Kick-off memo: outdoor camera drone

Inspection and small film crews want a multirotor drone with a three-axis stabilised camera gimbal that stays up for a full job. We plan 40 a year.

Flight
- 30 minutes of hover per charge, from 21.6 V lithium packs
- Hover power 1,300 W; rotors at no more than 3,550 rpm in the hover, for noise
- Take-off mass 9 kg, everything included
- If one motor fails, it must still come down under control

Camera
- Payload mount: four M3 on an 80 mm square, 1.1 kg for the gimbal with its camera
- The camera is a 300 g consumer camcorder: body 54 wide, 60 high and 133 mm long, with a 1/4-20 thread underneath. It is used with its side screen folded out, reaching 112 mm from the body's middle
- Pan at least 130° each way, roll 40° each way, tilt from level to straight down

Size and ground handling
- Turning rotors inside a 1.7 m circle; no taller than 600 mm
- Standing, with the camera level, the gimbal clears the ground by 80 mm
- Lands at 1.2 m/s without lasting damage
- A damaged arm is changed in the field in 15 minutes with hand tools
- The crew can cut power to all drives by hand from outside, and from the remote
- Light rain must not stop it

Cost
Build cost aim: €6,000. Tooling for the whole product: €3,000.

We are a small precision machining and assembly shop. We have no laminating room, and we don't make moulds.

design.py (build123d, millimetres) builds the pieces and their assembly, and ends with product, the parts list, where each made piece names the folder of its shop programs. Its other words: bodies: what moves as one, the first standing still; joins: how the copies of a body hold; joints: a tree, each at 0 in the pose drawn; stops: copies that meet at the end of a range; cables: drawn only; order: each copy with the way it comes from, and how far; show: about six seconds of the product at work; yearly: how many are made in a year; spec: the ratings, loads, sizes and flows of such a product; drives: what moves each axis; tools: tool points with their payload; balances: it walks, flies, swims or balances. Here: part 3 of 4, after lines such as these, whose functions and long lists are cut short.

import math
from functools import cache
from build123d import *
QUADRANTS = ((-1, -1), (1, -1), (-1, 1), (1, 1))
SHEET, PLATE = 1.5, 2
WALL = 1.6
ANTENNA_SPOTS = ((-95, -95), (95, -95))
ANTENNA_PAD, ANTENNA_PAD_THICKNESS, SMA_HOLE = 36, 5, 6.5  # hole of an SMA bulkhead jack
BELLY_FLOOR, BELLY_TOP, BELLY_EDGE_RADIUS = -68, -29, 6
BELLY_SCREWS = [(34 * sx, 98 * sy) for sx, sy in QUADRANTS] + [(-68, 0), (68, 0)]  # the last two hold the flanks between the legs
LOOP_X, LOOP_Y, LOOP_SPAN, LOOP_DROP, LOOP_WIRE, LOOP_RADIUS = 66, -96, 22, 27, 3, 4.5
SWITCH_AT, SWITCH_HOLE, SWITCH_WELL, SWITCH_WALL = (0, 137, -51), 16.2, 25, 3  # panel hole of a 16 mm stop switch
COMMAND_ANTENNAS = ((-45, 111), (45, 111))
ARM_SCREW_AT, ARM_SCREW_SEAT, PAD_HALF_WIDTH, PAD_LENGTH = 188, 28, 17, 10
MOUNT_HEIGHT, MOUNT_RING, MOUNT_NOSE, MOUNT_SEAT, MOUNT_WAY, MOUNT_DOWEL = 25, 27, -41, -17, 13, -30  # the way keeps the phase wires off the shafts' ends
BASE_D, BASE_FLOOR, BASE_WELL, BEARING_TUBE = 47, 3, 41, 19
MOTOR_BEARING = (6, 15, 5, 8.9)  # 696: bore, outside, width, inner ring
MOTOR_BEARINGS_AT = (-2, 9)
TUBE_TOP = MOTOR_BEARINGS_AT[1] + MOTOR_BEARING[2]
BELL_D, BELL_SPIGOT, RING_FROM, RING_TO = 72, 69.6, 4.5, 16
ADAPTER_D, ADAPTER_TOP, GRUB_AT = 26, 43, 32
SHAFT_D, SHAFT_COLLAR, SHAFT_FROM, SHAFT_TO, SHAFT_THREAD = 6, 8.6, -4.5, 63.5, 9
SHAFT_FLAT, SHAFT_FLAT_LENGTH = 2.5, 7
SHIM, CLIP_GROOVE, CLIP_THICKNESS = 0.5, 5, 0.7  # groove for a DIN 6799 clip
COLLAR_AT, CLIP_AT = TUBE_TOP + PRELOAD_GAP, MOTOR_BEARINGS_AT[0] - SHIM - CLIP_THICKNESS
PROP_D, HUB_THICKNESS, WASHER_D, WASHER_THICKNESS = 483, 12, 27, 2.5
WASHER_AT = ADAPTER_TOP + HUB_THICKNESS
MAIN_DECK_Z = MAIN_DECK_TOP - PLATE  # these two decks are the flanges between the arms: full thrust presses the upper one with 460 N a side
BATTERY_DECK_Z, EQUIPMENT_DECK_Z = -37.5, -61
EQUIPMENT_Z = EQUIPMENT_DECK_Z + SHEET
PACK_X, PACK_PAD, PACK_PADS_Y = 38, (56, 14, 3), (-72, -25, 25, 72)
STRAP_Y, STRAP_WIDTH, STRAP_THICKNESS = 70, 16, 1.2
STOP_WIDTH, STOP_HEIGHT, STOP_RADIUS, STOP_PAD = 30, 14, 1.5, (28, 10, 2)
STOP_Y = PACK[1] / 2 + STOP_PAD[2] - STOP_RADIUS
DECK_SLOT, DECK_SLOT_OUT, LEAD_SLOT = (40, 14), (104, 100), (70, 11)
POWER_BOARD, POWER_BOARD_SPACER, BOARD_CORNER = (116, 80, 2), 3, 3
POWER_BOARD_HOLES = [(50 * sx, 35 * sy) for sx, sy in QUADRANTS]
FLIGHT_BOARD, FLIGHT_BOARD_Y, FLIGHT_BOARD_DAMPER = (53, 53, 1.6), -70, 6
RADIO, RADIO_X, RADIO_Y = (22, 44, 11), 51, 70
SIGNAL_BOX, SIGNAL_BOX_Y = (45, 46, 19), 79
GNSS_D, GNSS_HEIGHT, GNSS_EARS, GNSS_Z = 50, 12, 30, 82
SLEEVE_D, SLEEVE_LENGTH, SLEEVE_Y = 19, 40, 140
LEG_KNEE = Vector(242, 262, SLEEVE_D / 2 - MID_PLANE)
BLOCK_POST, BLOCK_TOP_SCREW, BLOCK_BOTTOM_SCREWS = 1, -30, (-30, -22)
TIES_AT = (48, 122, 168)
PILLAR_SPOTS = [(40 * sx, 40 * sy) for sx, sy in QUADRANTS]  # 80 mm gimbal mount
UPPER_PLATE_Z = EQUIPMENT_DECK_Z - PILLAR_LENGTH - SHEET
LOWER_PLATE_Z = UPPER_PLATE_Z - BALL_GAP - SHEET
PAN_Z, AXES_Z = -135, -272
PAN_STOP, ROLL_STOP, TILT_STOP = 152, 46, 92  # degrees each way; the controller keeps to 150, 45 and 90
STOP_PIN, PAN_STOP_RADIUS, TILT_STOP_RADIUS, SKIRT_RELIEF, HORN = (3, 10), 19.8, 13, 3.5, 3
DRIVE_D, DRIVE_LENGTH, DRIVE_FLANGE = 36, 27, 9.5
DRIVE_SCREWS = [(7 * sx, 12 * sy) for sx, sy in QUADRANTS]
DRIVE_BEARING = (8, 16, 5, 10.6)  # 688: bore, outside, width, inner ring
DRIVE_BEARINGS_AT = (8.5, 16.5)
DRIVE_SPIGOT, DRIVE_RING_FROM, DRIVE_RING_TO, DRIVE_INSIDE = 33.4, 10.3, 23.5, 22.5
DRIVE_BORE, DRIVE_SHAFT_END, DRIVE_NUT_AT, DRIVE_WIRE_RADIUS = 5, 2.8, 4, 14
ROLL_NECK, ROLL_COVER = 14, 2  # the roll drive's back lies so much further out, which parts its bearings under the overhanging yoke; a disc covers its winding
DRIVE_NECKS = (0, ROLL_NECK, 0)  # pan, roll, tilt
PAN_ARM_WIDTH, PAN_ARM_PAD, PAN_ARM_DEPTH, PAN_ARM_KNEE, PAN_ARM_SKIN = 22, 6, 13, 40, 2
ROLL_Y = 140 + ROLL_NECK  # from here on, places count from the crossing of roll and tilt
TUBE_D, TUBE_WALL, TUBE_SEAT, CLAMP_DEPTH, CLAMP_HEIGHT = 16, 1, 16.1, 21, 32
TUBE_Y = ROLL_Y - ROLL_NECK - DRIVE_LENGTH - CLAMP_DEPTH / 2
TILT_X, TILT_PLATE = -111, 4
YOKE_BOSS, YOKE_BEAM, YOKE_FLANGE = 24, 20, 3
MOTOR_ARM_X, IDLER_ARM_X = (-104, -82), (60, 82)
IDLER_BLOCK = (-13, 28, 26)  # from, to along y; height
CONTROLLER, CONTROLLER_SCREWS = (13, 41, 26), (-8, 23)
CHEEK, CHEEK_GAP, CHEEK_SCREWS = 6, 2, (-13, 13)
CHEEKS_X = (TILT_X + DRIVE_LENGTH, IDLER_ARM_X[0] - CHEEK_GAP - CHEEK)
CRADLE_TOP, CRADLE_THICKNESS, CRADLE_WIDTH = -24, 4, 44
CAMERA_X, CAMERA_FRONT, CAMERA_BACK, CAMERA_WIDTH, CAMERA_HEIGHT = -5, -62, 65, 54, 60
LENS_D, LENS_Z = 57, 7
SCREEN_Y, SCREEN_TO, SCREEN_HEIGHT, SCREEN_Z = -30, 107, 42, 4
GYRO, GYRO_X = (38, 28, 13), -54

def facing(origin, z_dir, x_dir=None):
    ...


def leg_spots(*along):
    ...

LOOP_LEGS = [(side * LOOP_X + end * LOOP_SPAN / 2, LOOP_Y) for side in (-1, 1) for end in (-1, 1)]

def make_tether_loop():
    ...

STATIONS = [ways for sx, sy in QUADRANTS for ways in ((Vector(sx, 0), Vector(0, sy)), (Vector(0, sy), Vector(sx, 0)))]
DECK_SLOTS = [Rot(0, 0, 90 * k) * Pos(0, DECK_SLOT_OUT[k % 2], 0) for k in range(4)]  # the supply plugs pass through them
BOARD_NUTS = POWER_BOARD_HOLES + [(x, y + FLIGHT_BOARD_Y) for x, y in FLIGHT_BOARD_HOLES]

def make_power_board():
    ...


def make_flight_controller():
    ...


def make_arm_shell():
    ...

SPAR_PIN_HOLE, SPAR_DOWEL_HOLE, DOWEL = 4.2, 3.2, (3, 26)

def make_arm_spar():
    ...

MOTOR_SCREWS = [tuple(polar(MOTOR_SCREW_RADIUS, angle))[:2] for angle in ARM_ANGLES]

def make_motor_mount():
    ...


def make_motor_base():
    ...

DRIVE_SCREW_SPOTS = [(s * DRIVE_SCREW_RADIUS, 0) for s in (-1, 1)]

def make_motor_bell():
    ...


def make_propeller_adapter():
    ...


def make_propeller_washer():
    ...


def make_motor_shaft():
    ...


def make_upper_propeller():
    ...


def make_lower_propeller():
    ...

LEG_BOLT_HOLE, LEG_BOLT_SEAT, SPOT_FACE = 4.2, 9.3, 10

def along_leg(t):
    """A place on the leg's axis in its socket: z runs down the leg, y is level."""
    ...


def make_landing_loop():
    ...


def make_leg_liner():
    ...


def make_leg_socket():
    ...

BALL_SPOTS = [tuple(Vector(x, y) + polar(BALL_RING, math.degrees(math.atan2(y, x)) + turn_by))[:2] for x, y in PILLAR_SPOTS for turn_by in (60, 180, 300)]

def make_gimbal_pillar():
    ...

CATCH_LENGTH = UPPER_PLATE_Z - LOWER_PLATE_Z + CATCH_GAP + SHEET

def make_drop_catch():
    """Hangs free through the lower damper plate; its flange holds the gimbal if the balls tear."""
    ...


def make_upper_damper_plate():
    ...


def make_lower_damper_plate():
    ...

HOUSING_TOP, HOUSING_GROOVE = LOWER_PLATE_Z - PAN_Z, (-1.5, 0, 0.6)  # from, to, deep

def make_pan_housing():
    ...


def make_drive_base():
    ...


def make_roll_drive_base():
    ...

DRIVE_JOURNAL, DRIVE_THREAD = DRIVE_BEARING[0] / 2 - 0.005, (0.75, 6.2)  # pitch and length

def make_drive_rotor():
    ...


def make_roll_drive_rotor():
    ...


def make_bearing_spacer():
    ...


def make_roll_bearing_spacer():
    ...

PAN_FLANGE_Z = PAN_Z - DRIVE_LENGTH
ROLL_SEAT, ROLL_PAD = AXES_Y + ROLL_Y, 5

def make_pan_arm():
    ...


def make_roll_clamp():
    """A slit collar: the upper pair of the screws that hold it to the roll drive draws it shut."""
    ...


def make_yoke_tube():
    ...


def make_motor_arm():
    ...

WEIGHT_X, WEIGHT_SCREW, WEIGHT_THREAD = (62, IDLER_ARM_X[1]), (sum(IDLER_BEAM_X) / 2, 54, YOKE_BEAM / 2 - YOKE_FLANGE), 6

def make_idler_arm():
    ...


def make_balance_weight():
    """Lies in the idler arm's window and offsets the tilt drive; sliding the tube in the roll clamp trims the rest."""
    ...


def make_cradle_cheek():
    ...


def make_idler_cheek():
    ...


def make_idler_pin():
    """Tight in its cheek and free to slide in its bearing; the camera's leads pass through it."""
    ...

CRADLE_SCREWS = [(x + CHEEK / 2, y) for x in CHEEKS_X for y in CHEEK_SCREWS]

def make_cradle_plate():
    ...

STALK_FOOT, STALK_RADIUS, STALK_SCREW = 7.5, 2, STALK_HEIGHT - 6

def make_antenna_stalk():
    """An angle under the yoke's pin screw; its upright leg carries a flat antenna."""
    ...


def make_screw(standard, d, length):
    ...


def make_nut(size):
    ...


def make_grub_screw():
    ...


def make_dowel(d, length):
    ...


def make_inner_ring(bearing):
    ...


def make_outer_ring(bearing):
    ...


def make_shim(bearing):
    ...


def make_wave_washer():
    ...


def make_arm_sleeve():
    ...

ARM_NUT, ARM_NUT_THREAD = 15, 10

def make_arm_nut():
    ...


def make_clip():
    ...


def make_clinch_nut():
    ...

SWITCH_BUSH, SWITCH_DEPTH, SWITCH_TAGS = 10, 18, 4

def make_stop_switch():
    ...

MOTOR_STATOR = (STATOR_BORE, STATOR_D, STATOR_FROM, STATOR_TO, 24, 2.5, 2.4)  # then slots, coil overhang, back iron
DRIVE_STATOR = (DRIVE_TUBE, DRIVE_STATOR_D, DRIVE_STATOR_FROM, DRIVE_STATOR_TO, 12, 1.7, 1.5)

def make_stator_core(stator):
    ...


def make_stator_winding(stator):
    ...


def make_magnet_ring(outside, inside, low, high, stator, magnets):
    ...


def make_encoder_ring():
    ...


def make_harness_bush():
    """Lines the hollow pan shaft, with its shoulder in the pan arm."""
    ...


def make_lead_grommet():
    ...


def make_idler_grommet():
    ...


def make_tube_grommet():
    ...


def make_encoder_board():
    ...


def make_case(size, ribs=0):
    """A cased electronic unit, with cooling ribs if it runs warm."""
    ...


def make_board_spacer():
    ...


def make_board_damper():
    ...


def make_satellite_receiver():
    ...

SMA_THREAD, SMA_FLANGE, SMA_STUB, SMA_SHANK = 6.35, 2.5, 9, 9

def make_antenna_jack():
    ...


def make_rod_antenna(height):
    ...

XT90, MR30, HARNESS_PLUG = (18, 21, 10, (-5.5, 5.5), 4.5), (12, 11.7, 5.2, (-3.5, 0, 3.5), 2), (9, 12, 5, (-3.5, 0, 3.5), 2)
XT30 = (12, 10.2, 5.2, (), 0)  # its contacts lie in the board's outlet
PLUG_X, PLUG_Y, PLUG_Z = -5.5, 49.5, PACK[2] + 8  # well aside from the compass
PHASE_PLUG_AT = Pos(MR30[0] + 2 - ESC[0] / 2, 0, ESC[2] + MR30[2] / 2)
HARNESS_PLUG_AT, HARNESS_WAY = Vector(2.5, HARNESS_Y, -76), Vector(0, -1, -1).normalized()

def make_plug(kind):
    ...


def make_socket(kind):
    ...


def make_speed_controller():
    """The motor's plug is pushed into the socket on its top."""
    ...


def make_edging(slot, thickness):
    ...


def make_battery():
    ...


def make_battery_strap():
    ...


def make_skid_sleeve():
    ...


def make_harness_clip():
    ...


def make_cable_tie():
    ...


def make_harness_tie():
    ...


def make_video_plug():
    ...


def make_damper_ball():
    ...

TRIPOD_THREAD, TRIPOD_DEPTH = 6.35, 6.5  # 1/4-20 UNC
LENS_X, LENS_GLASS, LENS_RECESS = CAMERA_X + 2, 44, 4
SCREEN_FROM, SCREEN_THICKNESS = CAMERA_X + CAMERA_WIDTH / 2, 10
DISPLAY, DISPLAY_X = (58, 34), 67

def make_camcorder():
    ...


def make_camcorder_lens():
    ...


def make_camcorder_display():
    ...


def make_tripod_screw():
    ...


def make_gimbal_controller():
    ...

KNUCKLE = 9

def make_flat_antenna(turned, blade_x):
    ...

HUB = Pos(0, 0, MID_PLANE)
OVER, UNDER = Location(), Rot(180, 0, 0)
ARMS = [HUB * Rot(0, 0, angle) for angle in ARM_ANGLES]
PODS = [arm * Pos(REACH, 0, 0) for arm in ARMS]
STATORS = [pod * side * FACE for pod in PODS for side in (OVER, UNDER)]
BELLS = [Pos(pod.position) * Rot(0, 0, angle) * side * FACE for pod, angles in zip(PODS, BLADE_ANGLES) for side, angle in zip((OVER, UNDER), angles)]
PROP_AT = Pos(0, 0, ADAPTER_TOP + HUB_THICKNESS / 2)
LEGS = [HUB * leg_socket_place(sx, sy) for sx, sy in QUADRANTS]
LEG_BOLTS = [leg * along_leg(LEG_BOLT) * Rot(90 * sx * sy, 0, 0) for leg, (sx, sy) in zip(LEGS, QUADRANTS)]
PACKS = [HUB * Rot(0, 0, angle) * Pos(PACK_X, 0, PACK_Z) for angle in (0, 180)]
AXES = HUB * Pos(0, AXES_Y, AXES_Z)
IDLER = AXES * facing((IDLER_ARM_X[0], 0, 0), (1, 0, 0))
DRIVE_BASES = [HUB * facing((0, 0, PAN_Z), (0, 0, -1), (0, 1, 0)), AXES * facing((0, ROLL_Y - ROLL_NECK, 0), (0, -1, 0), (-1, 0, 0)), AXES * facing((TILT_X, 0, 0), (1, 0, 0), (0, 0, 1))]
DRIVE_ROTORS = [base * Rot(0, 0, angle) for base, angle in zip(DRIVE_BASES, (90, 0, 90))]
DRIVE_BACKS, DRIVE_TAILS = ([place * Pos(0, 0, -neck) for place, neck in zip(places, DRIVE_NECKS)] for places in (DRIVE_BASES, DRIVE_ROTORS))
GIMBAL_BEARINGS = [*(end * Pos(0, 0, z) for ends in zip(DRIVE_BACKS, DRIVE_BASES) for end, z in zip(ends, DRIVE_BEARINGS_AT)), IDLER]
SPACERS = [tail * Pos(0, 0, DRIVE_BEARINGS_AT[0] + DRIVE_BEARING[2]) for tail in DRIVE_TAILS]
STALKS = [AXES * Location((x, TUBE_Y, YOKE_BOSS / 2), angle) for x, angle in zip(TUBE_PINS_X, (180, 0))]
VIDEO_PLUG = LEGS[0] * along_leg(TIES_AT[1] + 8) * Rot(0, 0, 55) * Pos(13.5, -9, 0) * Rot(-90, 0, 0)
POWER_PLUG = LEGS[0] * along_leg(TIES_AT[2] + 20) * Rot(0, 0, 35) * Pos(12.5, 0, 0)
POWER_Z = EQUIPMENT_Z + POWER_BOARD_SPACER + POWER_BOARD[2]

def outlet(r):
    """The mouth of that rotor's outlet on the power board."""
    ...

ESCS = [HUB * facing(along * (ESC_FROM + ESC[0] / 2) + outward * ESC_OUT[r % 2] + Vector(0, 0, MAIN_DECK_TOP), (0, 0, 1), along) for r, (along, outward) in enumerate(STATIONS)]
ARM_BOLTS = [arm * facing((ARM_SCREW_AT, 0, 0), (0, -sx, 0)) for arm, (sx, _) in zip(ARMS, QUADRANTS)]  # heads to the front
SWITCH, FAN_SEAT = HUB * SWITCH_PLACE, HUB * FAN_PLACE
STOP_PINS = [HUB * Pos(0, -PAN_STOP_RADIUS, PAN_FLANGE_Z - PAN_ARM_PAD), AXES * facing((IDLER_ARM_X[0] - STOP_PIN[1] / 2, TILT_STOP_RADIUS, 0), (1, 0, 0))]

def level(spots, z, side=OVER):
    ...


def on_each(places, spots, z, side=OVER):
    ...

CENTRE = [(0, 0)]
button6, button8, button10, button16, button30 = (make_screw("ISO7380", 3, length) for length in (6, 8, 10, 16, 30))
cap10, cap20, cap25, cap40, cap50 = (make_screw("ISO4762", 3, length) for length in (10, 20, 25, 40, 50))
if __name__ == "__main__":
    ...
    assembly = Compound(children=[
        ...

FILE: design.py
        *[p * make_clinch_nut() for p in level(BELLY_SCREWS, EQUIPMENT_Z) + level(BOARD_NUTS, EQUIPMENT_DECK_Z, UNDER)],  # Clinch nut
        *[p * make_tether_loop() for p in level([(-LOOP_X, LOOP_Y), (LOOP_X, LOOP_Y)], BELLY_FLOOR)],  # Tether loop
        *[p * make_nut("ISO4032 M3") for p in level(LOOP_LEGS, BELLY_FLOOR, UNDER) + level(LOOP_LEGS, BELLY_FLOOR + WALL)],  # Loop nut, thread lock

        *[p * make_arm_shell() for p in ARMS],  # Arm shell
        *[p * make_arm_spar() for p in ARMS],  # Arm spar
        *[p * make_screw("ISO4762", 4, 50) for p in on_each(ARM_BOLTS, CENTRE, ARM_SCREW_SEAT)],  # Arm screw, thread lock
        *[p * make_arm_sleeve() for p in on_each(ARM_BOLTS, CENTRE, PAD_HALF_WIDTH)],  # Arm sleeve
        *[p * make_arm_nut() for p in on_each(ARM_BOLTS, CENTRE, -PAD_HALF_WIDTH, UNDER)],  # Arm nut, thread lock
        *[p * make_motor_mount() for p in PODS],  # Motor mount
        *[p * make_dowel(*DOWEL) for p in on_each(PODS, [(MOUNT_DOWEL, 0)], -DOWEL[1] / 2)],  # Mount dowel
        *[p * make_motor_base() for p in STATORS],  # Motor base
        *[p * cap10 for p in on_each(STATORS, MOTOR_SCREWS, BASE_FLOOR)],  # Motor screw, thread lock
        *[p * make_stator_core(MOTOR_STATOR) for p in STATORS],  # Motor stator
        *[p * make_stator_winding(MOTOR_STATOR) for p in STATORS],  # Motor winding
        *[p * Pos(0, 0, z) * make_outer_ring(MOTOR_BEARING) for p in STATORS for z in MOTOR_BEARINGS_AT],  # Motor bearing outer ring
        *[p * Pos(0, 0, z) * make_inner_ring(MOTOR_BEARING) for p in STATORS for z in MOTOR_BEARINGS_AT],  # Motor bearing inner ring
        *[p * make_motor_shaft() for p in BELLS],  # Motor shaft
        *[p * make_shim(MOTOR_BEARING) for p in on_each(BELLS, CENTRE, MOTOR_BEARINGS_AT[0] - SHIM)],  # Motor shim
        *[p * make_wave_washer() for p in on_each(BELLS, CENTRE, TUBE_TOP)],  # Wave washer
        *[p * make_clip() for p in on_each(BELLS, CENTRE, CLIP_AT)],  # Shaft clip
        *[p * make_motor_bell() for p in BELLS],  # Motor bell
        *[p * make_magnet_ring(BELL_D, BELL_SPIGOT, RING_FROM, RING_TO, MOTOR_STATOR, 28) for p in BELLS],  # Motor magnet ring
        *[p * make_propeller_adapter() for p in BELLS],  # Propeller adapter
        *[p * facing((0, SHAFT_FLAT + 10, GRUB_AT), (0, 1, 0)) * make_grub_screw() for p in BELLS],  # Grub screw, thread lock
        *[p * PROP_AT * make_upper_propeller() for p in BELLS[0::2]],  # Upper propeller
        *[p * PROP_AT * UNDER * make_lower_propeller() for p in BELLS[1::2]],  # Lower propeller
        *[p * make_propeller_washer() for p in on_each(BELLS, CENTRE, WASHER_AT)],  # Propeller washer
        *[p * cap40 for p in on_each(BELLS, DRIVE_SCREW_SPOTS, WASHER_AT + WASHER_THICKNESS)],  # Hub screw, thread lock
        *[p * make_nut("ISO4032 M6") for p in on_each(BELLS, CENTRE, WASHER_AT + WASHER_THICKNESS)],  # Hub nut, thread lock

        *[p * make_leg_socket() for p in LEGS],  # Leg socket
        *[p * button6 for p in level(leg_spots(*BLOCK_BOTTOM_SCREWS), EQUIPMENT_DECK_Z, UNDER) + level(leg_spots(BLOCK_TOP_SCREW), BATTERY_DECK_Z + SHEET)],  # Socket screw, thread lock
        *[HUB * Rot(0, 0, angle) * make_landing_loop() for angle in (180, 0)],  # Landing loop
        *[p * along_leg(0) * Rot(0, -90, 0) * make_leg_liner() for p in LEGS],  # Leg liner
        *[p * make_screw("ISO4762", 4, 25) for p in on_each(LEG_BOLTS, CENTRE, LEG_BOLT_SEAT)],  # Leg bolt
        *[p * make_nut("ISO10511 M4") for p in on_each(LEG_BOLTS, CENTRE, -LEG_BOLT_SEAT, UNDER)],  # Leg nut
        *[HUB * facing((sx * LEG_KNEE.X, sy * SLEEVE_Y, LEG_KNEE.Z), (0, 1, 0)) * make_skid_sleeve() for sx, sy in QUADRANTS],  # Skid sleeve
        *[LEGS[0] * along_leg(t) * make_cable_tie() for t in TIES_AT],  # Cable tie
        VIDEO_PLUG * make_video_plug(),  # Video plug-1
        POWER_PLUG * make_case((4.5, 7, 20)),  # Power plug-1

        *[p * make_battery() for p in PACKS],  # Battery
        *[p * make_case(PACK_PAD) for p in on_each(PACKS, [(0, y) for y in PACK_PADS_Y], -PACK_PAD[2])],  # Battery pad
        *[HUB * facing((sx * PACK_X, sy * (STOP_Y + STOP_RADIUS), BATTERY_DECK_Z + STOP_HEIGHT - STOP_PAD[1] / 2), (0, -sy, 0), (1, 0, 0)) * make_case(STOP_PAD) for sx, sy in QUADRANTS],  # Stop pad
        *[p * make_battery_strap() for p in on_each(PACKS, [(0, -STRAP_Y), (0, STRAP_Y)], 0)],  # Battery strap
        *[p * make_plug(XT90) for p in on_each(PACKS, [(PLUG_X, PLUG_Y)], PLUG_Z)],  # Battery plug
        *[p * make_socket(XT90) for p in on_each(PACKS, [(PLUG_X, PLUG_Y)], PLUG_Z)],  # Battery socket
        *[p * Rot(0, 0, 90) * make_edging(LEAD_SLOT, SHEET) for p in level(CENTRE, BATTERY_DECK_Z)],  # Slot grommet
        *[HUB * Pos(0, 0, MAIN_DECK_Z) * slot * make_edging(DECK_SLOT, PLATE) for slot in DECK_SLOTS],  # Deck grommet
        *[HUB * facing(outlet(r), (0, 0, 1), outward) * make_plug(XT30) for r, (_, outward) in enumerate(STATIONS)],  # Supply plug
        *[p * PHASE_PLUG_AT * make_plug(MR30) for p in ESCS],  # Phase plug
        HUB * facing(HARNESS_PLUG_AT, (0, -1, 1), HARNESS_WAY) * make_plug(HARNESS_PLUG),  # Harness plug-1
        HUB * facing(HARNESS_PLUG_AT, (0, -1, 1), HARNESS_WAY) * make_socket(HARNESS_PLUG),  # Harness socket-1
        *[p * make_power_board() for p in level(CENTRE, EQUIPMENT_Z + POWER_BOARD_SPACER)],  # Power board
        *[p * make_board_spacer() for p in level(POWER_BOARD_HOLES, EQUIPMENT_Z)],  # Board spacer
        *[p * button8 for p in level(POWER_BOARD_HOLES, POWER_Z)],  # Power board screw, thread lock
        *[p * make_flight_controller() for p in level([(0, FLIGHT_BOARD_Y)], EQUIPMENT_Z + FLIGHT_BOARD_DAMPER)],  # Flight controller
        *[p * make_board_damper() for p in level(BOARD_NUTS[4:], EQUIPMENT_Z)],  # Board damper
        *[p * button6 for p in level(BOARD_NUTS[4:], EQUIPMENT_Z + FLIGHT_BOARD_DAMPER + FLIGHT_BOARD[2])],  # Flight controller screw, thread lock
        *[p * make_speed_controller() for p in ESCS],  # Speed controller
        *[p * make_case(RADIO, 7) for p in level([(-RADIO_X, -RADIO_Y)], EQUIPMENT_Z)],  # Video transmitter
        *[p * make_case(RADIO) for p in level([(RADIO_X, -RADIO_Y)], EQUIPMENT_Z)],  # Telemetry radio
        *[p * make_case(RADIO) for p in level([(RADIO_X, RADIO_Y)], EQUIPMENT_Z)],  # Command receiver
        *[p * make_case(SIGNAL_BOX, 5) for p in level([(0, SIGNAL_BOX_Y)], EQUIPMENT_Z)],  # Signal box
        *[p * make_satellite_receiver() for p in level(CENTRE, GNSS_Z)],  # Satellite receiver
        *[p * button6 for p in level([(-GNSS_EARS, 0), (GNSS_EARS, 0)], GNSS_Z - 2, UNDER)],  # Receiver screw, thread lock
        SWITCH * make_stop_switch(),  # Stop switch-1
        SWITCH * Pos(0, 0, -SWITCH_WALL) * UNDER * make_nut("switch"),  # Switch nut, thread lock-1
        *[p * make_antenna_jack() for p in level(ANTENNA_SPOTS, ANTENNA_PAD) + level(COMMAND_ANTENNAS, BELLY_FLOOR, UNDER)],  # Antenna jack
        *[p * make_nut("SMA") for p in level(ANTENNA_SPOTS, ANTENNA_PAD - ANTENNA_PAD_THICKNESS, UNDER) + level(COMMAND_ANTENNAS, BELLY_FLOOR + WALL)],  # Jack nut, thread lock
        *[p * make_rod_antenna(46) for p in level(ANTENNA_SPOTS[:1], ANTENNA_PAD) + level(COMMAND_ANTENNAS, BELLY_FLOOR, UNDER)],  # Whip antenna
        *[p * make_rod_antenna(15) for p in level(ANTENNA_SPOTS[1:], ANTENNA_PAD)],  # Stub antenna

        *[p * make_gimbal_pillar() for p in level(PILLAR_SPOTS, UPPER_PLATE_Z + SHEET)],  # Gimbal pillar
        *[p * button6 for p in level(PILLAR_SPOTS, EQUIPMENT_Z)],  # Pillar screw, thread lock
        *[p * make_drop_catch() for p in level(PILLAR_SPOTS, UPPER_PLATE_Z - CATCH_LENGTH)],  # Drop catch
        *[p * button30 for p in level(PILLAR_SPOTS, UPPER_PLATE_Z - CATCH_LENGTH, UNDER)],  # Catch screw, thread lock
        *[p * make_upper_damper_plate() for p in level(CENTRE, UPPER_PLATE_Z)],  # Upper damper plate
        *[p * make_lower_damper_plate() for p in level(CENTRE, LOWER_PLATE_Z)],  # Lower damper plate
        *[p * make_damper_ball() for p in level(BALL_SPOTS, LOWER_PLATE_Z + SHEET)],  # Damper ball
        *[p * make_pan_housing() for p in level(CENTRE, PAN_Z)],  # Pan housing
        *[p * cap50 for p in on_each(DRIVE_BASES[:1], DRIVE_SCREWS, -HOUSING_TOP - SHEET, UNDER)],  # Pan screw, thread lock
        *[p * make_drive_base() for p in DRIVE_BASES[::2]],  # Drive base
        DRIVE_BASES[1] * make_roll_drive_base(),  # Roll drive base-1
        *[p * make_stator_core(DRIVE_STATOR) for p in DRIVE_BASES],  # Drive stator
        *[p * make_stator_winding(DRIVE_STATOR) for p in DRIVE_BASES],  # Drive winding
        *[p * make_outer_ring(DRIVE_BEARING) for p in GIMBAL_BEARINGS],  # Gimbal bearing outer ring
        *[p * make_inner_ring(DRIVE_BEARING) for p in GIMBAL_BEARINGS],  # Gimbal bearing inner ring
        *[p * make_bearing_spacer() for p in SPACERS[::2]],  # Bearing spacer
        SPACERS[1] * make_roll_bearing_spacer(),  # Roll bearing spacer-1
        *[p * make_drive_rotor() for p in DRIVE_ROTORS[::2]],  # Drive rotor
        DRIVE_ROTORS[1] * make_roll_drive_rotor(),  # Roll drive rotor-1
        *[p * make_magnet_ring(DRIVE_D, DRIVE_SPIGOT, DRIVE_RING_FROM, DRIVE_RING_TO, DRIVE_STATOR, 14) for p in DRIVE_ROTORS],  # Drive magnet ring
        *[p * make_shim(DRIVE_BEARING) for p in on_each(DRIVE_TAILS, CENTRE, DRIVE_BEARINGS_AT[0] - SHIM)],  # Drive shim
        *[p * make_nut("ISO4035 M8x0.75") for p in on_each(DRIVE_TAILS, CENTRE, DRIVE_NUT_AT)],  # Drive nut, thread lock
        *[p * make_encoder_ring() for p in DRIVE_TAILS],  # Encoder ring
        *[p * make_encoder_board() for p in DRIVE_BACKS],  # Encoder board
        *[p * make_lead_grommet() for p in on_each([*DRIVE_BACKS, DRIVE_BASES[1]], [(DRIVE_WIRE_RADIUS, 0)], 0)],  # Lead grommet
        DRIVE_ROTORS[0] * make_harness_bush(),  # Harness bush-1
        HUB * make_pan_arm(),  # Pan arm-1
        HUB * facing((0, PAN_ARM_KNEE, PAN_FLANGE_Z), (0, -1, 1), (1, 0, 0)) * Pos(0, 0, -57) * make_harness_tie(),  # Harness tie-1
        AXES * Pos(0, ROLL_Y + ROLL_PAD, 2) * make_harness_clip(),  # Harness clip-1
        *[p * make_dowel(*STOP_PIN) for p in STOP_PINS],  # Stop pin
        *[p * button10 for p in on_each(DRIVE_ROTORS[:1], DRIVE_SCREWS, DRIVE_LENGTH + PAN_ARM_PAD) + on_each(DRIVE_BACKS[1:2], DRIVE_SCREWS, -ROLL_PAD, UNDER)
          + on_each(DRIVE_BASES[2:], DRIVE_SCREWS, -TILT_PLATE, UNDER) + on_each(DRIVE_ROTORS[2:], DRIVE_SCREWS, DRIVE_LENGTH + CHEEK)],  # Drive screw, thread lock
        AXES * Pos(0, TUBE_Y, 0) * make_roll_clamp(),  # Roll clamp-1
        *[p * cap25 for p in on_each(DRIVE_ROTORS[1:2], DRIVE_SCREWS, DRIVE_LENGTH + CLAMP_DEPTH)],  # Clamp screw, thread lock
        AXES * Pos(0, TUBE_Y, 0) * make_yoke_tube(),  # Yoke tube-1
        AXES * make_motor_arm(),  # Motor arm-1
        AXES * make_idler_arm(),  # Idler arm-1
        IDLER * make_idler_grommet(),  # Idler grommet-1
        AXES * make_balance_weight(),  # Balance weight-1
        AXES * Pos(WEIGHT_SCREW) * Pos(0, 0, YOKE_FLANGE) * button8,  # Weight screw, thread lock-1
        *[AXES * facing((x, TUBE_Y, 0), (x, 0, 0)) * make_tube_grommet() for x in (MOTOR_ARM_X[0], IDLER_ARM_X[1])],  # Tube grommet
        *[p * make_antenna_stalk() for p in STALKS],  # Antenna stalk
        *[p * cap25 for p in on_each(STALKS, CENTRE, PLATE)],  # Yoke screw, thread lock
        STALKS[0] * Pos(STALK_FOOT + PLATE, 0, STALK_SCREW) * make_flat_antenna(90, KNUCKLE - 1.75),  # Left antenna-1
        STALKS[1] * Pos(STALK_FOOT + PLATE, 0, STALK_SCREW) * make_flat_antenna(0, 2),  # Right antenna-1
        *[p * facing((STALK_FOOT, 0, STALK_SCREW), (-1, 0, 0)) * button6 for p in STALKS],  # Antenna screw, thread lock
        AXES * Pos(IDLER_ARM_X[1], IDLER_BLOCK[0], 0) * make_gimbal_controller(),  # Gimbal controller-1
        *[AXES * facing((IDLER_ARM_X[1] + CONTROLLER[0], y, 0), (1, 0, 0)) * cap20 for y in CONTROLLER_SCREWS],  # Controller screw, thread lock
        AXES * Pos(CHEEKS_X[0], 0, 0) * make_cradle_cheek(),  # Cradle cheek-1
        AXES * Pos(CHEEKS_X[1], 0, 0) * make_idler_cheek(),  # Idler cheek-1

        AXES * facing((CHEEKS_X[1], 0, 0), (1, 0, 0)) * make_idler_pin(),  # Idler pin-1
        AXES * Pos(0, 0, CRADLE_TOP) * make_cradle_plate(),  # Cradle plate-1
        *[p * button10 for p in on_each([AXES], CRADLE_SCREWS, CRADLE_TOP - CRADLE_THICKNESS, UNDER)],  # Cradle screw, thread lock
        AXES * Pos(GYRO_X, 0, CRADLE_TOP - CRADLE_THICKNESS) * UNDER * make_case(GYRO),  # Camera gyro-1
        AXES * make_camcorder(),  # Camcorder-1
        AXES * facing((LENS_X, CAMERA_FRONT + LENS_RECESS, LENS_Z), (0, -1, 0)) * make_camcorder_lens(),  # Camcorder lens-1
        AXES * Pos(DISPLAY_X, SCREEN_Y - SCREEN_THICKNESS / 2 + 1, SCREEN_Z) * make_camcorder_display(),  # Camcorder display-1
        AXES * Pos(CAMERA_X, 0, CRADLE_TOP - CRADLE_THICKNESS) * make_tripod_screw(),  # Tripod screw-1
    ])


# ================================================================ the product
def n(piece, *numbers):
    """Names of copies."""
    return [f"{piece}-{number}" for number in numbers]


def nth(piece, k, each=1):
    """The copies that belong to the k-th unit, counted from 0."""
    return n(piece, *range(k * each + 1, (k + 1) * each + 1))


def made(folder, material, finish, **more):
    return {"folder": folder, "material": material, "finish": finish, **more}


def unit(name, finish, grams, **more):
    return {"bought": name, "finish": finish, "grams": grams, **more}


def standard(size, finish="blackened steel"):
    return {"bought": size, "finish": finish}


def thread(male, d, pitch, start, end):
    return {"male": male, "d": d, "pitch": pitch, "from": list(start), "to": list(end)}


def way(place, direction):
    """A direction given in a copy's own frame, as it lies in the product."""
    return [round(v, 6) for v in (place * Pos(*direction)).position - place.position]


def put(copies, direction=None, travel=30, place=OVER, **more):
    return {"put": copies, **({"from": way(place, direction), "travel": travel} if direction else {}), **more}


def group(name, *its_steps):
    return {"group": name, "steps": list(its_steps)}


TOP, BOTTOM, LEFT, RIGHT, FRONT, BACK = (0, 0, 1), (0, 0, -1), (-1, 0, 0), (1, 0, 0), (0, -1, 0), (0, 1, 0)
AL, AL_HARD, AL_SHEET = "aluminium 6061-T6", "aluminium 7075-T6", "aluminium 5052-H32"
BLACK, ANODISED, WHITE, YELLOW = "#1c1b1d paint", "black anodised", "white paint", "#fdd000 paint"
MOTOR = "frameless brushless outrunner motor 6507, 24 slots and 28 magnets, 280 rpm/V, 21.6 V 600 W"
GIMBAL_MOTOR = "frameless brushless gimbal motor 2908, 12 slots and 14 magnets, 18 ohm, 21.6 V 8 W"
CAMCORDER = "HD zoom camcorder with its own battery"
ROTORS = [f"{side} {arm} rotor" for arm in ("front left", "front right", "rear left", "rear right") for side in ("upper", "lower")]
GIMBAL_AXES = ("pan", "roll", "tilt")
GIMBAL_LINKS = ("pan link", "yoke", "cradle")
GIMBAL_STOPS = (PAN_STOP, ROLL_STOP, TILT_STOP)

PIECES = {
    "Upper shell": made("upper_shell", "PA12", BLACK),
    "Lower shell": made("lower_shell", "PA12", YELLOW),
    "Dome": made("dome", "PA12", YELLOW),
    "Belly": made("belly", "PA12", "#56535f paint"),
    "Arm shell": made("arm_shell", "PA12", BLACK),
    "Main deck": made("main_deck", AL_HARD, "aluminium"),
    "Upper deck": made("upper_deck", AL_HARD, "aluminium"),
    "Battery deck": made("battery_deck", AL_SHEET, "aluminium"),
    "Equipment deck": made("equipment_deck", AL, "aluminium"),
    "Deck post": made("deck_post", AL, "aluminium"),
    "Arm socket": made("arm_socket", AL, "aluminium"),
    "Arm spar": made("arm_spar", AL, "aluminium"),
    "Motor mount": made("motor_mount", AL, ANODISED),
    "Motor base": made("motor_base", AL, ANODISED),
    "Motor bell": made("motor_bell", AL, ANODISED),
    "Motor shaft": made("motor_shaft", "stainless steel 420", "stainless steel", threads=[thread(True, SHAFT_D, 1, (0, 0, SHAFT_TO), (0, 0, SHAFT_TO - SHAFT_THREAD))]),
    "Propeller adapter": made("propeller_adapter", AL, ANODISED),
    "Propeller washer": made("propeller_washer", AL, ANODISED),
    "Upper propeller": made("upper_propeller", "beech", "beech"),
    "Lower propeller": made("lower_propeller", "beech", "beech"),
    "Leg socket": made("leg_socket", AL, WHITE),
    "Landing loop": made("landing_loop", AL, WHITE),
    "Tether loop": made("tether_loop", "stainless steel 304", "stainless steel"),
    "Power board": made("power_board", "FR4", "green plastic"),
    "Flight controller": made("flight_controller", "FR4", "green plastic"),
    "Gimbal pillar": made("gimbal_pillar", AL, ANODISED),
    "Upper damper plate": made("upper_damper_plate", AL_SHEET, ANODISED),
    "Lower damper plate": made("lower_damper_plate", AL_SHEET, ANODISED),
    "Pan housing": made("pan_housing", AL, "#5c5962 anodised"),
    "Drive base": made("drive_base", AL, ANODISED),
    "Drive rotor": made("drive_rotor", AL_HARD, ANODISED, threads=[thread(True, DRIVE_BEARING[0], DRIVE_THREAD[0], (0, 0, DRIVE_SHAFT_END), (0, 0, DRIVE_SHAFT_END + DRIVE_THREAD[1]))]),
    "Bearing spacer": made("bearing_spacer", "stainless steel 303", "stainless steel"),
    "Pan arm": made("pan_arm", AL_HARD, ANODISED),
    "Roll clamp": made("roll_clamp", AL, ANODISED),
    "Yoke tube": made("yoke_tube", AL, ANODISED),
    "Motor arm": made("motor_arm", AL, ANODISED),
    "Idler arm": made("idler_arm", AL, ANODISED),
    "Antenna stalk": made("antenna_stalk", AL_SHEET, ANODISED),
    "Cradle cheek": made("cradle_cheek", AL, ANODISED),
    "Cradle plate": made("cradle_plate", AL, ANODISED),
    "Balance weight": made("balance_weight", "stainless steel 303", BLACK),
    "Idler cheek": made("idler_cheek", AL, ANODISED),
    "Idler pin": made("idler_pin", "stainless steel 303", "stainless steel"),
    "Drop catch": made("drop_catch", AL, ANODISED),
    "Leg liner": made("leg_liner", AL, "aluminium"),
    "Roll drive base": made("roll_drive_base", AL, ANODISED),
    "Roll drive rotor": made("roll_drive_rotor", AL_HARD, ANODISED,
                             threads=[thread(True, DRIVE_BEARING[0], DRIVE_THREAD[0], (0, 0, DRIVE_SHAFT_END - ROLL_NECK), (0, 0, DRIVE_SHAFT_END - ROLL_NECK + DRIVE_THREAD[1]))]),
    "Roll bearing spacer": made("roll_bearing_spacer", "stainless steel 303", "stainless steel"),

    **{name: standard("ISO7380 M3x6") for name in ("Socket screw, thread lock", "Pillar screw, thread lock", "Flight controller screw, thread lock", "Receiver screw, thread lock", "Antenna screw, thread lock")},
    **{name: standard("ISO7380 M3x8") for name in ("Deck screw, thread lock", "Power board screw, thread lock", "Weight screw, thread lock")},
    **{name: standard("ISO7380 M3x10") for name in ("Belly screw, thread lock", "Drive screw, thread lock", "Cradle screw, thread lock")},
    **{name: standard("ISO4762 M3x25") for name in ("Clamp screw, thread lock", "Yoke screw, thread lock")},
    "Dome screw, locking patch": standard("ISO7380 M3x6", "brass"),
    "Fan screw, thread lock": standard("ISO7380 M3x16"),
    "Catch screw, thread lock": standard("ISO7380 M3x30"),
    "Motor screw, thread lock": standard("ISO4762 M3x10"),
    "Controller screw, thread lock": standard("ISO4762 M3x20"),
    "Hub screw, thread lock": standard("ISO4762 M3x40"),
    "Pan screw, thread lock": standard("ISO4762 M3x50"),
    "Arm screw, thread lock": standard("ISO4762 M4x50"),
    "Leg bolt": standard("ISO4762 M4x25"),
    "Post screw, thread lock": standard("ISO4762 M4x35"),
    "Grub screw, thread lock": standard("ISO4026 M3x10"),
    **{name: standard("ISO4032 M3", "stainless steel") for name in ("Loop nut, thread lock", "Fan nut, thread lock")},
    "Leg nut": standard("ISO10511 M4"),
    "Hub nut, thread lock": standard("ISO4032 M6"),
    "Drive nut, thread lock": standard("ISO4035 M8x0.75"),  # a fine-pitch panel nut of that standard's outer sizes
    "Clinch nut": standard("CLINCH M3", "zinc steel"),
    "Insert": standard("INSERT M3x4", "brass"),
    "Mount dowel": standard("ISO2338 3x26", "steel"),
    "Stop pin": standard("ISO2338 3x10"),
    "Wave washer": unit("bearing preload wave washer 6.2 x 8.6, three turns of 0.25 strip, 2 mm free, 43 N/mm", "stainless steel", 0.17, material="stainless spring steel 301"),
    "Shaft clip": standard("DIN6799 5"),
    **{f"Motor bearing {ring} ring": standard("BEARING 696", "steel") for ring in ("inner", "outer")},
    **{f"Gimbal bearing {ring} ring": standard("BEARING 688", "steel") for ring in ("inner", "outer")},
    "Stop switch": unit("sealed latching stop switch 16 mm with lamp, 2 NC and 1 NO, 30 V 1 A", "red plastic", 15, threads=[thread(True, 16, 1, (0, 0, 0), (0, 0, -SWITCH_BUSH))]),
    "Switch nut, thread lock": unit("panel nut M16 x 1", "nickel", 1.7, material="brass", threads=[thread(False, 16, 1, (0, 0, 0), (0, 0, 2.5))]),
    "Arm sleeve": unit("aluminium spacer 4.3 x 8 x 11", ANODISED, 1.1, material=AL),
    "Arm nut, thread lock": unit("round sleeve nut M4, 8 x 15, with hex socket", "blackened steel", 4.7, material="stainless steel 303",
                                 threads=[thread(False, 4, 0.7, (0, 0, 0), (0, 0, ARM_NUT_THREAD))]),
    "Fan": unit("sealed fan 30 x 30 x 10, 12 V 1 W", "black plastic", 8),
    "Motor shim": unit("shim washer 6 x 9 x 0.5", "steel", 0.1, material="spring steel"),
    "Drive shim": unit("shim washer 8 x 10.6 x 0.5", "steel", 0.15, material="spring steel"),
    "Motor stator": unit(MOTOR, "#3f6b55 paint", 46, material="electrical steel M270-35A"),
    "Motor winding": unit(MOTOR, "copper", 32, material="copper"),
    "Motor magnet ring": unit(MOTOR, "blackened steel", 42, material="steel"),
    "Drive stator": unit(GIMBAL_MOTOR, "#3f6b55 paint", 14, material="electrical steel M270-35A"),
    "Drive winding": unit(GIMBAL_MOTOR, "copper", 9, material="copper"),
    "Drive magnet ring": unit(GIMBAL_MOTOR, "blackened steel", 21, material="steel"),
    "Encoder ring": unit("diametric encoder ring magnet 12.6 x 8.2 x 1.5", "nickel", 0.8),
    "Encoder board": unit("off-axis magnetic absolute encoder 14 bit, 5 V", "green plastic", 1.5),
    "Battery": unit("cased lithium-ion battery 21.6 V 20 Ah 100 A, 6S4P of 21700 cells, with protection board, thermistor and handle", "#2d4f8f plastic", 1850),
    "Battery plug": unit("XT90-S anti-spark plug 90 A", "yellow plastic", 8, material="PA6"),
    "Battery socket": unit("XT90 socket 90 A", "yellow plastic", 7, material="PA6"),
    "Supply plug": unit("XT30 plug 30 A", "yellow plastic", 1, material="PA6"),
    "Phase plug": unit("MR30 three-pole plug 30 A", "yellow plastic", 1.2, material="PA6"),
    **{f"Harness {half}": unit(f"latching wire-to-wire {half}, 14 poles of 2 A", "black plastic", 0.8, material="PA6") for half in ("plug", "socket")},
    "Deck grommet": unit("rubber edging for 2 sheet, 95 long", "black rubber", 0.6, material="rubber EPDM"),
    "Slot grommet": unit("rubber edging for 1.5 sheet, 150 long", "black rubber", 0.8, material="rubber EPDM"),
    "Harness bush": unit("nylon shoulder bush 4 x 4.9 x 30", "white plastic", 0.4, material="PA6"),
    "Lead grommet": unit("rubber sleeve grommet 2.6 x 5.5 for a 4 hole", "black rubber", 0.1, material="rubber EPDM"),
    "Idler grommet": unit("rubber sleeve grommet 6 x 13 for an 8.5 hole", "black rubber", 0.5, material="rubber EPDM"),
    "Tube grommet": unit("open tube-end grommet 11 x 5 for a 14 bore", "black rubber", 0.4, material="rubber EPDM"),
    "Battery pad": unit("self-adhesive foam pad 56 x 14 x 3", "black rubber", 0.2, material="foam"),
    "Stop pad": unit("self-adhesive foam pad 28 x 10 x 2", "black rubber", 0.1, material="foam"),
    "Battery strap": unit("hook and loop strap 16 x 400", "black fabric", 6, material="fabric", flexible=True),
    "Speed controller": unit("brushless speed controller 40 A 26 V with current limit, heat spreader and MR30 socket", "#30343c plastic", 27.2),
    "Board spacer": unit("nylon spacer 3.2 x 6 x 3", "white plastic", 0.1, material="PA6"),
    "Board damper": unit("anti-vibration standoff M3, 7 x 6", "black rubber", 0.8,
                         threads=[thread(True, 3, 0.5, (0, 0, 0), (0, 0, -4)), thread(False, 3, 0.5, (0, 0, FLIGHT_BOARD_DAMPER), (0, 0, 0.6))]),
    "Video transmitter": unit("video transmitter 12 V 3 W", "aluminium", 22),
    "Telemetry radio": unit("telemetry radio 5 V 1 W", "#30343c plastic", 16),
    "Command receiver": unit("command receiver with two antenna ports and a switch output 5 V 0.3 W", "#30343c plastic", 12),
    "Signal box": unit("gimbal signal box with pan driver 21.6 V 2 W", "#30343c plastic", 35),
    "Satellite receiver": unit("GNSS receiver with compass 5 V 0.3 W", "black plastic", 30),
    "Antenna jack": unit("SMA bulkhead jack", "gold", 4, material="brass",
                         threads=[thread(True, SMA_THREAD, 0.7, (0, 0, 0), (0, 0, -SMA_SHANK)), thread(True, SMA_THREAD, 0.7, (0, 0, SMA_FLANGE), (0, 0, SMA_STUB))]),
    "Jack nut, thread lock": unit("SMA nut 1/4-36", "gold", 0.5, material="brass", threads=[thread(False, SMA_THREAD, 0.7, (0, 0, 0), (0, 0, 2))]),
    **{name: unit(f"{name.lower()} with SMA plug", finish, grams, threads=[thread(False, SMA_THREAD, 0.7, (0, 0, SMA_FLANGE), (0, 0, SMA_STUB))])
       for name, finish, grams in (("Whip antenna", "white plastic", 5), ("Stub antenna", "gold", 2))},
    **{name: unit(kind, "#38363a plastic", 4, threads=[thread(False, 3, 0.5, (0, 0, 0), (6, 0, 0))])
       for name, kind in (("Left antenna", "flat dipole antenna, blade in line"), ("Right antenna", "flat dipole antenna, blade across"))},
    "Dome gasket": unit("self-adhesive foam sealing strip 3 x 3", "black rubber", 1, material="foam"),
    "Sealing washer": unit("nylon sealing washer 3.2 x 6 x 0.5", "white plastic", 0.02, material="PA6"),
    "Skid sleeve": unit("silicone sleeve 16 x 19 x 40", "white plastic", 4, material="silicone"),
    **{name: unit("cable tie 3.6 x 100", "black plastic", 0.4, material="PA6") for name in ("Cable tie", "Harness tie")},
    "Harness clip": unit("self-adhesive cable clip 7 x 4", "black plastic", 0.3, material="PA6"),
    "Video plug": unit("RCA video socket", "yellow plastic", 4),
    "Power plug": unit("JST RCY plug", "red plastic", 1),
    "Damper ball": unit("gimbal damper ball 15, for 8 holes", "black rubber", 1.8, material="silicone"),
    "Gimbal controller": unit("brushless gimbal controller with camera link 21.6 V 3 W", "#4a4840 plastic", 24),
    "Camera gyro": unit("cased inertial sensor 5 V", "#4c494f plastic", 12),
    "Camcorder": unit(CAMCORDER, "#3d3b39 plastic", 285, threads=[thread(False, TRIPOD_THREAD, 1.27, (CAMERA_X, 0, CRADLE_TOP), (CAMERA_X, 0, CRADLE_TOP + TRIPOD_DEPTH))]),
    "Camcorder lens": unit(CAMCORDER, "#4d565c plastic", 10),
    "Camcorder display": unit(CAMCORDER, "#b4b4c0 plastic", 5),
    "Tripod screw": unit("1/4-20 tripod screw with D-ring", "stainless steel", 9, threads=[thread(True, TRIPOD_THREAD, 1.27, (0, 0, 0), (0, 0, CRADLE_THICKNESS + 4.5))]),
}


def propeller_of(r):
    return nth(("Upper propeller", "Lower propeller")[r % 2], r // 2)


def rotor_copies(r):
    single = ("Motor shaft", "Motor shim", "Wave washer", "Shaft clip", "Motor bell", "Motor magnet ring", "Propeller adapter", "Grub screw, thread lock", "Propeller washer", "Hub nut, thread lock")
    return [*(nth(piece, r)[0] for piece in single), *propeller_of(r), *nth("Hub screw, thread lock", r, 2), *nth("Motor bearing inner ring", r, 2)]


def of_drive(piece, k):
    """Base, rotor or spacer of the k-th drive: pan and tilt share theirs, roll has longer ones."""
    return n(f"Roll {piece.lower()}", 1) if k == 1 else nth(piece, k // 2)


def lead_grommets(k):
    return n("Lead grommet", 2, 4) if k == 1 else nth("Lead grommet", k)


def drive_fixed(k):
    return [*of_drive("Drive base", k), *(nth(piece, k)[0] for piece in ("Drive stator", "Drive winding", "Encoder board")), *lead_grommets(k), *nth("Gimbal bearing outer ring", k, 2)]


def drive_turning(k):
    single = ("Drive magnet ring", "Drive shim", "Drive nut, thread lock", "Encoder ring")
    return [*of_drive("Drive rotor", k), *of_drive("Bearing spacer", k), *(nth(piece, k)[0] for piece in single), *nth("Gimbal bearing inner ring", k, 2)]


DRIVE_SCREW = "Drive screw, thread lock"
BODIES = {
    "frame": ["Main deck-1"],
    **{name: rotor_copies(r) for r, name in enumerate(ROTORS)},
    "pan link": [*drive_turning(0), "Harness bush-1", "Harness tie-1", "Harness clip-1", "Pan arm-1", "Stop pin-1", *nth(DRIVE_SCREW, 0, 8), *drive_fixed(1)],
    "yoke": [*drive_turning(1), "Roll clamp-1", *nth("Clamp screw, thread lock", 0, 4), "Yoke tube-1", *n("Tube grommet", 1, 2), "Motor arm-1", "Idler arm-1", "Idler grommet-1", *n("Antenna stalk", 1, 2),
             *n("Yoke screw, thread lock", 1, 2), "Left antenna-1", "Right antenna-1", *n("Antenna screw, thread lock", 1, 2), "Gimbal controller-1", *n("Controller screw, thread lock", 1, 2),
             "Balance weight-1", "Weight screw, thread lock-1", "Stop pin-2", "Gimbal bearing outer ring-7", *nth(DRIVE_SCREW, 2, 4), *drive_fixed(2)],
    "cradle": [*drive_turning(2), *nth(DRIVE_SCREW, 3, 4), "Cradle cheek-1", "Idler cheek-1", "Idler pin-1", "Gimbal bearing inner ring-7", "Cradle plate-1",
               *nth("Cradle screw, thread lock", 0, 4), "Camera gyro-1", "Camcorder-1", "Camcorder lens-1", "Camcorder display-1", "Tripod screw-1"],
}


def pairs(firsts, seconds, how):
    """Joins copies one to one, or all to one."""
    return [[a, b, how] for a, b in zip(firsts, seconds * (len(firsts) // len(seconds)))]


def every(piece, count):
    return nth(piece, 0, count)


BASE_COPIES, ROTOR_COPIES = ([of_drive(piece, k)[0] for k in range(3)] for piece in ("Drive base", "Drive rotor"))
JOINS = [
    # Epoxy
    *pairs(every("Arm socket", 4), ["Lower shell-1"], "glue"), *pairs(every("Arm socket", 4), ["Upper shell-1"], "glue"), ["Upper shell-1", "Lower shell-1", "glue"],
    *pairs(every("Arm spar", 4), every("Arm shell", 4), "glue"), *pairs(every("Arm spar", 4), every("Motor mount", 4), "glue"),
    *pairs(every("Motor stator", 8), every("Motor base", 8), "glue"), *pairs(every("Motor magnet ring", 8), every("Motor bell", 8), "glue"),
    *pairs(every("Drive stator", 3), BASE_COPIES, "glue"), *pairs(every("Drive magnet ring", 3), ROTOR_COPIES, "glue"),
    *pairs(every("Encoder board", 3), BASE_COPIES, "glue"), *pairs(every("Encoder ring", 3), every("Drive nut, thread lock", 3), "glue"),
    *pairs(["Motor arm-1", "Idler arm-1"], ["Yoke tube-1"], "glue"), ["Harness bush-1", "Drive rotor-1", "glue"], *pairs(every("Leg liner", 4), every("Landing loop", 2), "glue"),
    # Silicone adhesive
    *pairs(every("Skid sleeve", 4), every("Landing loop", 2), "glue"), *pairs(every("Sealing washer", 4), ["Dome-1"], "glue"),
    # Adhesive backing and double-sided tape (heat-conducting under the speed controllers), whose thickness is left out
    ["Dome gasket-1", "Upper shell-1", "glue"], *pairs(every("Battery pad", 8) + every("Stop pad", 4), ["Battery deck-1"], "glue"), ["Harness clip-1", "Pan arm-1", "glue"],
    *pairs(every("Speed controller", 8), ["Main deck-1"], "glue"), ["Camera gyro-1", "Cradle plate-1", "glue"],
    *pairs(["Video transmitter-1", "Telemetry radio-1", "Command receiver-1", "Signal box-1"], ["Equipment deck-1"], "glue"),
    # The camcorder comes with lens and display fixed in it
    *pairs(["Camcorder lens-1", "Camcorder display-1"], ["Camcorder-1"], "glue"),
    # Tight in their sizes
    *[join for r in range(8) for join in pairs(nth("Motor bearing outer ring", r, 2), nth("Motor base", r), "press")],
    *[join for k in range(3) for join in pairs(nth("Gimbal bearing outer ring", k, 2), of_drive("Drive base", k), "press")],
    ["Gimbal bearing outer ring-7", "Idler arm-1", "press"], ["Idler pin-1", "Idler cheek-1", "press"], *pairs(every("Mount dowel", 4), every("Motor mount", 4), "press"),
    *pairs(every("Stop pin", 2), ["Pan arm-1", "Idler arm-1"], "press"), *pairs(every("Lead grommet", 4), [*BASE_COPIES, "Roll drive base-1"], "press"),
    *pairs(every("Tube grommet", 2), ["Yoke tube-1"], "press"), ["Idler grommet-1", "Idler arm-1", "press"],
    # The knurled inserts are melted in, and the nuts clinch the sheet
    *pairs(every("Insert", 4), ["Upper shell-1"], "press"), *pairs(n("Insert", 5, 6), ["Dome-1"], "press"), *pairs(every("Clinch nut", 14), ["Equipment deck-1"], "press"),
    # Plugs hold by their contact springs or latch
    *[join for kind, count in (("Battery", 2), ("Harness", 1)) for join in pairs(every(f"{kind} socket", count), every(f"{kind} plug", count), "press")],
    *pairs(every("Speed controller", 8), every("Phase plug", 8), "press"),
    # Straps close by hook and loop, ties by their pawl
    *[join for k in range(2) for held in (nth("Battery", k), ["Battery deck-1"]) for join in pairs(nth("Battery strap", k, 2), held, "tie")],
    *pairs(every("Cable tie", 3), ["Landing loop-1"], "tie"), ["Harness tie-1", "Pan arm-1", "tie"],
    # Sprung or buttoned in
    *pairs(every("Shaft clip", 8), every("Motor shaft", 8), "snap"), ["Slot grommet-1", "Battery deck-1", "snap"], *pairs(every("Deck grommet", 4), ["Main deck-1"], "snap"),
    *pairs(every("Damper ball", 12), ["Upper damper plate-1"], "snap"), *pairs(every("Damper ball", 12), ["Lower damper plate-1"], "snap"),
    # Slit, and drawn shut by their screws
    ["Roll clamp-1", "Yoke tube-1", "clamp"], *pairs(every("Arm socket", 4), every("Arm spar", 4), "clamp"),
]


# ---------------------------------------------------------------- order of assembly
def rings(bearing, number):
    return [f"{bearing} bearing {ring} ring-{number}" for ring in ("outer", "inner")]


def stator_unit(r):
    at = STATORS[r]
    return group(f"stator unit {r + 1}", put(nth("Motor base", r)), put(nth("Motor stator", r) + nth("Motor winding", r), TOP, 20, at),
                 put(rings("Motor", 2 * r + 1), BOTTOM, 10, at), put(rings("Motor", 2 * r + 2), TOP, 10, at), put(nth("Wave washer", r), TOP, 6, at),
                 put(nth("Motor shaft", r), TOP, 25, at), put(nth("Motor shim", r), BOTTOM, 6, at), put(nth("Shaft clip", r), LEFT, 45, BELLS[r]))


def motor_steps(r):
    at = STATORS[r]
    return [stator_unit(r), put([f"@stator unit {r + 1}"], TOP, 30, at), put(nth("Motor screw, thread lock", r, 4), TOP, 30, at),
            group(f"bell {r + 1}", put(nth("Motor bell", r)), put(nth("Motor magnet ring", r), BOTTOM, 10, at)), put([f"@bell {r + 1}"], TOP, 65, at),
            put(nth("Propeller adapter", r), TOP, 45, at), put(nth("Grub screw, thread lock", r), BACK, 15, BELLS[r])]


def arm_steps(k):
    at = ARMS[k]
    arm = group(f"arm {k + 1}", put(nth("Arm shell", k)), put(nth("Motor mount", k), path=[way(at, (10, 0, 0)), [0, 0, 45]]), put(nth("Arm spar", k), LEFT, 310, at),
                put(nth("Mount dowel", k), TOP, 40), *motor_steps(2 * k), *motor_steps(2 * k + 1))
    return [arm, put([f"@arm {k + 1}"], RIGHT, 70, at),
            *(put(nth(piece, k), side, travel, ARM_BOLTS[k]) for piece, side, travel in (("Arm sleeve", TOP, 20), ("Arm screw, thread lock", TOP, 60), ("Arm nut, thread lock", BOTTOM, 20)))]


def controller_steps(r):
    """Through the open dome: a speed controller slides in under the upper deck, and its plug goes on the power board."""
    outward = STATIONS[r][1]
    return [put(nth("Speed controller", r), path=[[0, 0, 6], list(outward * -42), [0, 0, 100]]), put(nth("Supply plug", r), path=[list(outward * 7), [0, 0, 130]])]


def propeller_steps(r):
    return [put(copies, TOP, 45, STATORS[r]) for copies in (propeller_of(r), nth("Propeller washer", r), nth("Hub nut, thread lock", r), nth("Hub screw, thread lock", r, 2))]


def landing_gear(side):
    its_steps = [put(nth("Landing loop", side)), put(n("Skid sleeve", side + 1, side + 3), along=nth("Landing loop", side)[0])]
    its_steps += [put(nth(piece, k), BOTTOM, travel, LEGS[k] * along_leg(0)) for piece, travel in (("Leg liner", 170), ("Leg socket", 40)) for k in (side, side + 2)]
    return [group(f"landing gear {side + 1}", *its_steps), put([f"@landing gear {side + 1}"], (2 * side - 1, 0, 0), 60)]


def drive_unit(k):
    at, neck = DRIVE_BASES[k], DRIVE_NECKS[k]
    return group(f"{GIMBAL_AXES[k]} drive", put(of_drive("Drive base", k)), *(put([grommet], side, 20, at) for grommet, side in zip(lead_grommets(k)[::-1], (TOP, BOTTOM))),
                 put(nth("Drive stator", k) + nth("Drive winding", k), TOP, 15, at), put(rings("Gimbal", 2 * k + 2), TOP, 10, at),
                 put(of_drive("Bearing spacer", k), BOTTOM, 20 + neck, at), put(rings("Gimbal", 2 * k + 1), BOTTOM, 20, at),
                 group(f"{GIMBAL_AXES[k]} rotor", put(of_drive("Drive rotor", k)), put(nth("Drive magnet ring", k), BOTTOM, 25, at)), put([f"@{GIMBAL_AXES[k]} rotor"], TOP, 25 + neck, at),
                 *(put(nth(piece, k), BOTTOM, 15, at) for piece in ("Drive shim", "Drive nut, thread lock", "Encoder ring", "Encoder board")))


# Service: with the stop switch pressed, the packs lift out through the dome by their handles; then the speed controllers and all their plugs are in reach.
# An arm pulls out after one bolt and its two phase plugs. The gimbal drops after four screws, and its plug with it;
# after the belly the equipment deck comes down with all boards.
# Each motor is run with its bell and adapter and trimmed to G 6.3 with putty inside the bell's rim; the propellers are balanced by themselves.
ORDER = [
    put(["Main deck-1"]), put(every("Deck grommet", 4), in_place="threaded"), put(every("Arm socket", 4), TOP), put(nth("Deck screw, thread lock", 0, 16), BOTTOM),
    put(["Upper deck-1"], TOP), put(nth("Deck screw, thread lock", 1, 16), TOP), put(["Lower shell-1"], BOTTOM, 70),
    group("underframe",
          put(["Equipment deck-1"]), put(every("Clinch nut", 6), TOP), put(n("Clinch nut", *range(7, 15)), BOTTOM),
          put(every("Gimbal pillar", 4), BOTTOM), put(every("Pillar screw, thread lock", 4), TOP),
          put(every("Board spacer", 4), TOP), put(["Power board-1"], TOP), put(every("Power board screw, thread lock", 4), TOP),
          put(every("Board damper", 4), TOP), put(["Flight controller-1"], TOP), put(every("Flight controller screw, thread lock", 4), TOP),
          put(["Video transmitter-1", "Telemetry radio-1", "Command receiver-1", "Signal box-1"], TOP),
          *landing_gear(0), *landing_gear(1), put(every("Socket screw, thread lock", 8), BOTTOM),
          group("battery tray", put(["Battery deck-1"]), put(every("Battery pad", 8) + every("Stop pad", 4), TOP),
                put(["Slot grommet-1", *every("Battery strap", 4)], in_place="threaded")),  # worked on by hand
          put(["@battery tray"], TOP), put(nth("Socket screw, thread lock", 2, 4), TOP), put(every("Deck post", 4), TOP)),
    put(["@underframe"], BOTTOM, 60), put(every("Post screw, thread lock", 4), TOP, 70),
    group("top", put(["Upper shell-1"]), put(every("Insert", 4), TOP), put(["Dome gasket-1"], TOP), put(every("Antenna jack", 2), TOP), put(every("Jack nut, thread lock", 2), BOTTOM, 40),
          put(["Fan-1"], BOTTOM, 30, FAN_SEAT), put(every("Fan screw, thread lock", 4), TOP, 20, FAN_SEAT), put(every("Fan nut, thread lock", 4), BOTTOM, 15, FAN_SEAT)),
    put(["@top"], TOP, 40), put(["Whip antenna-1", "Stub antenna-1"], TOP), *(step for r in range(8) for step in controller_steps(r)),
    *(group(f"tether loop {k + 1}", put(nth("Tether loop", k)), put(nth("Loop nut, thread lock", k, 2), TOP, 15)) for k in range(2)),
    group("belly", put(["Belly-1"]), put(["@tether loop 1", "@tether loop 2"], BOTTOM), put(nth("Loop nut, thread lock", 1, 4), TOP, 50), put(["Stop switch-1"], BACK),
          put(["Switch nut, thread lock-1"], FRONT), put(n("Antenna jack", 3, 4), BOTTOM), put(n("Jack nut, thread lock", 3, 4), TOP, 50)),
    put(["@belly"], BOTTOM, 420), put(every("Belly screw, thread lock", 6), BOTTOM), put(n("Whip antenna", 2, 3), BOTTOM),
    *(put(nth(piece, k), side, travel, LEG_BOLTS[k]) for k in range(4) for piece, side, travel in (("Leg bolt", TOP, 26), ("Leg nut", BOTTOM, 10))),
    *(step for k in range(4) for step in arm_steps(k)),
    *(put(nth("Phase plug", r), path=[list(along * 7), list(outward * -42), [0, 0, 100]]) for r, (along, outward) in enumerate(STATIONS)),
    put(["Harness socket-1"], BOTTOM), put(["Harness plug-1"], tuple(HARNESS_WAY), 15),
    group("gimbal mount",
          drive_unit(0), put(["@pan drive"]), put(["Pan housing-1"], TOP, 40), put(["Lower damper plate-1"], TOP), put(every("Pan screw, thread lock", 4), TOP, 60),
          put(every("Damper ball", 12), TOP), put(["Upper damper plate-1"], TOP)),
    put(["@gimbal mount"], BOTTOM), put(every("Drop catch", 4), BOTTOM), put(every("Catch screw, thread lock", 4), BOTTOM, 40),
    group("pan arm", put(["Pan arm-1"]), put(["Stop pin-1"], TOP)), put(["@pan arm"], BOTTOM), put(nth(DRIVE_SCREW, 0, 4), BOTTOM), put(["Harness bush-1"], BOTTOM, 35),
    drive_unit(1), put(["@roll drive"], FRONT, 45), put(nth(DRIVE_SCREW, 1, 4), BACK), put(["Harness clip-1"], BACK),
    # The yoke's arms are bonded while a ground 8 mm bar lies through the motor arm and the idler bearing, which puts the two in line
    group("idler arm", put(["Idler arm-1"]), put(rings("Gimbal", 7), LEFT), put(["Stop pin-2"], LEFT), put(["Balance weight-1"], RIGHT), put(["Weight screw, thread lock-1"], TOP)),
    *(group(f"antenna {k + 1}", put(nth("Antenna stalk", k)), put([antenna], RIGHT, 20, STALKS[k]), put(nth("Antenna screw, thread lock", k), LEFT, 15, STALKS[k]))
      for k, antenna in enumerate(("Left antenna-1", "Right antenna-1"))),
    drive_unit(2), group("tilt side", put(["@tilt drive"]), put(["Cradle cheek-1"], RIGHT), put(nth(DRIVE_SCREW, 3, 4), RIGHT)),
    group("idler cheek", put(["Idler cheek-1"]), put(["Idler pin-1"], RIGHT)),
    group("yoke", put(["Yoke tube-1"]), put(["Roll clamp-1"], RIGHT, 110), put(["Motor arm-1"], LEFT), put(["@idler arm"], RIGHT),
          put(["@antenna 1", "@antenna 2"], TOP, 15), put(every("Yoke screw, thread lock", 2), TOP), put(["Tube grommet-1"], LEFT), put(["Tube grommet-2"], RIGHT),
          put(["@tilt side"], RIGHT, 35), put(nth(DRIVE_SCREW, 2, 4), LEFT), put(["@idler cheek"], LEFT),
          put(["Idler grommet-1"], RIGHT), put(["Gimbal controller-1"], RIGHT), put(every("Controller screw, thread lock", 2), RIGHT)),
    put(["@yoke"], FRONT), put(every("Clamp screw, thread lock", 4), FRONT),
    put(["Cradle plate-1"], BOTTOM), put(every("Cradle screw, thread lock", 4), BOTTOM), put(["Camera gyro-1"], BOTTOM),
    put(["Camcorder-1", "Camcorder lens-1", "Camcorder display-1"], FRONT, 120), put(["Tripod screw-1"], BOTTOM),
    put(["Video plug-1", "Power plug-1"], RIGHT, 15), put([*every("Cable tie", 3), "Harness tie-1"], in_place="tied"),
    put(every("Battery", 2), TOP, 110),  # into the open straps, which are then closed over them
    put(every("Battery plug", 2), TOP, 40),
    *(put(nth("Battery socket", k), path=[way(PACKS[k], (-9, 0, 0)), [0, 0, 40]]) for k in range(2)),
    group("dome", put(["Dome-1"]), put(n("Insert", 5, 6), BOTTOM, 50), put(["Satellite receiver-1"], BOTTOM, 55), put(every("Receiver screw, thread lock", 2), BOTTOM, 50),
          put(every("Sealing washer", 4), TOP, 40)),
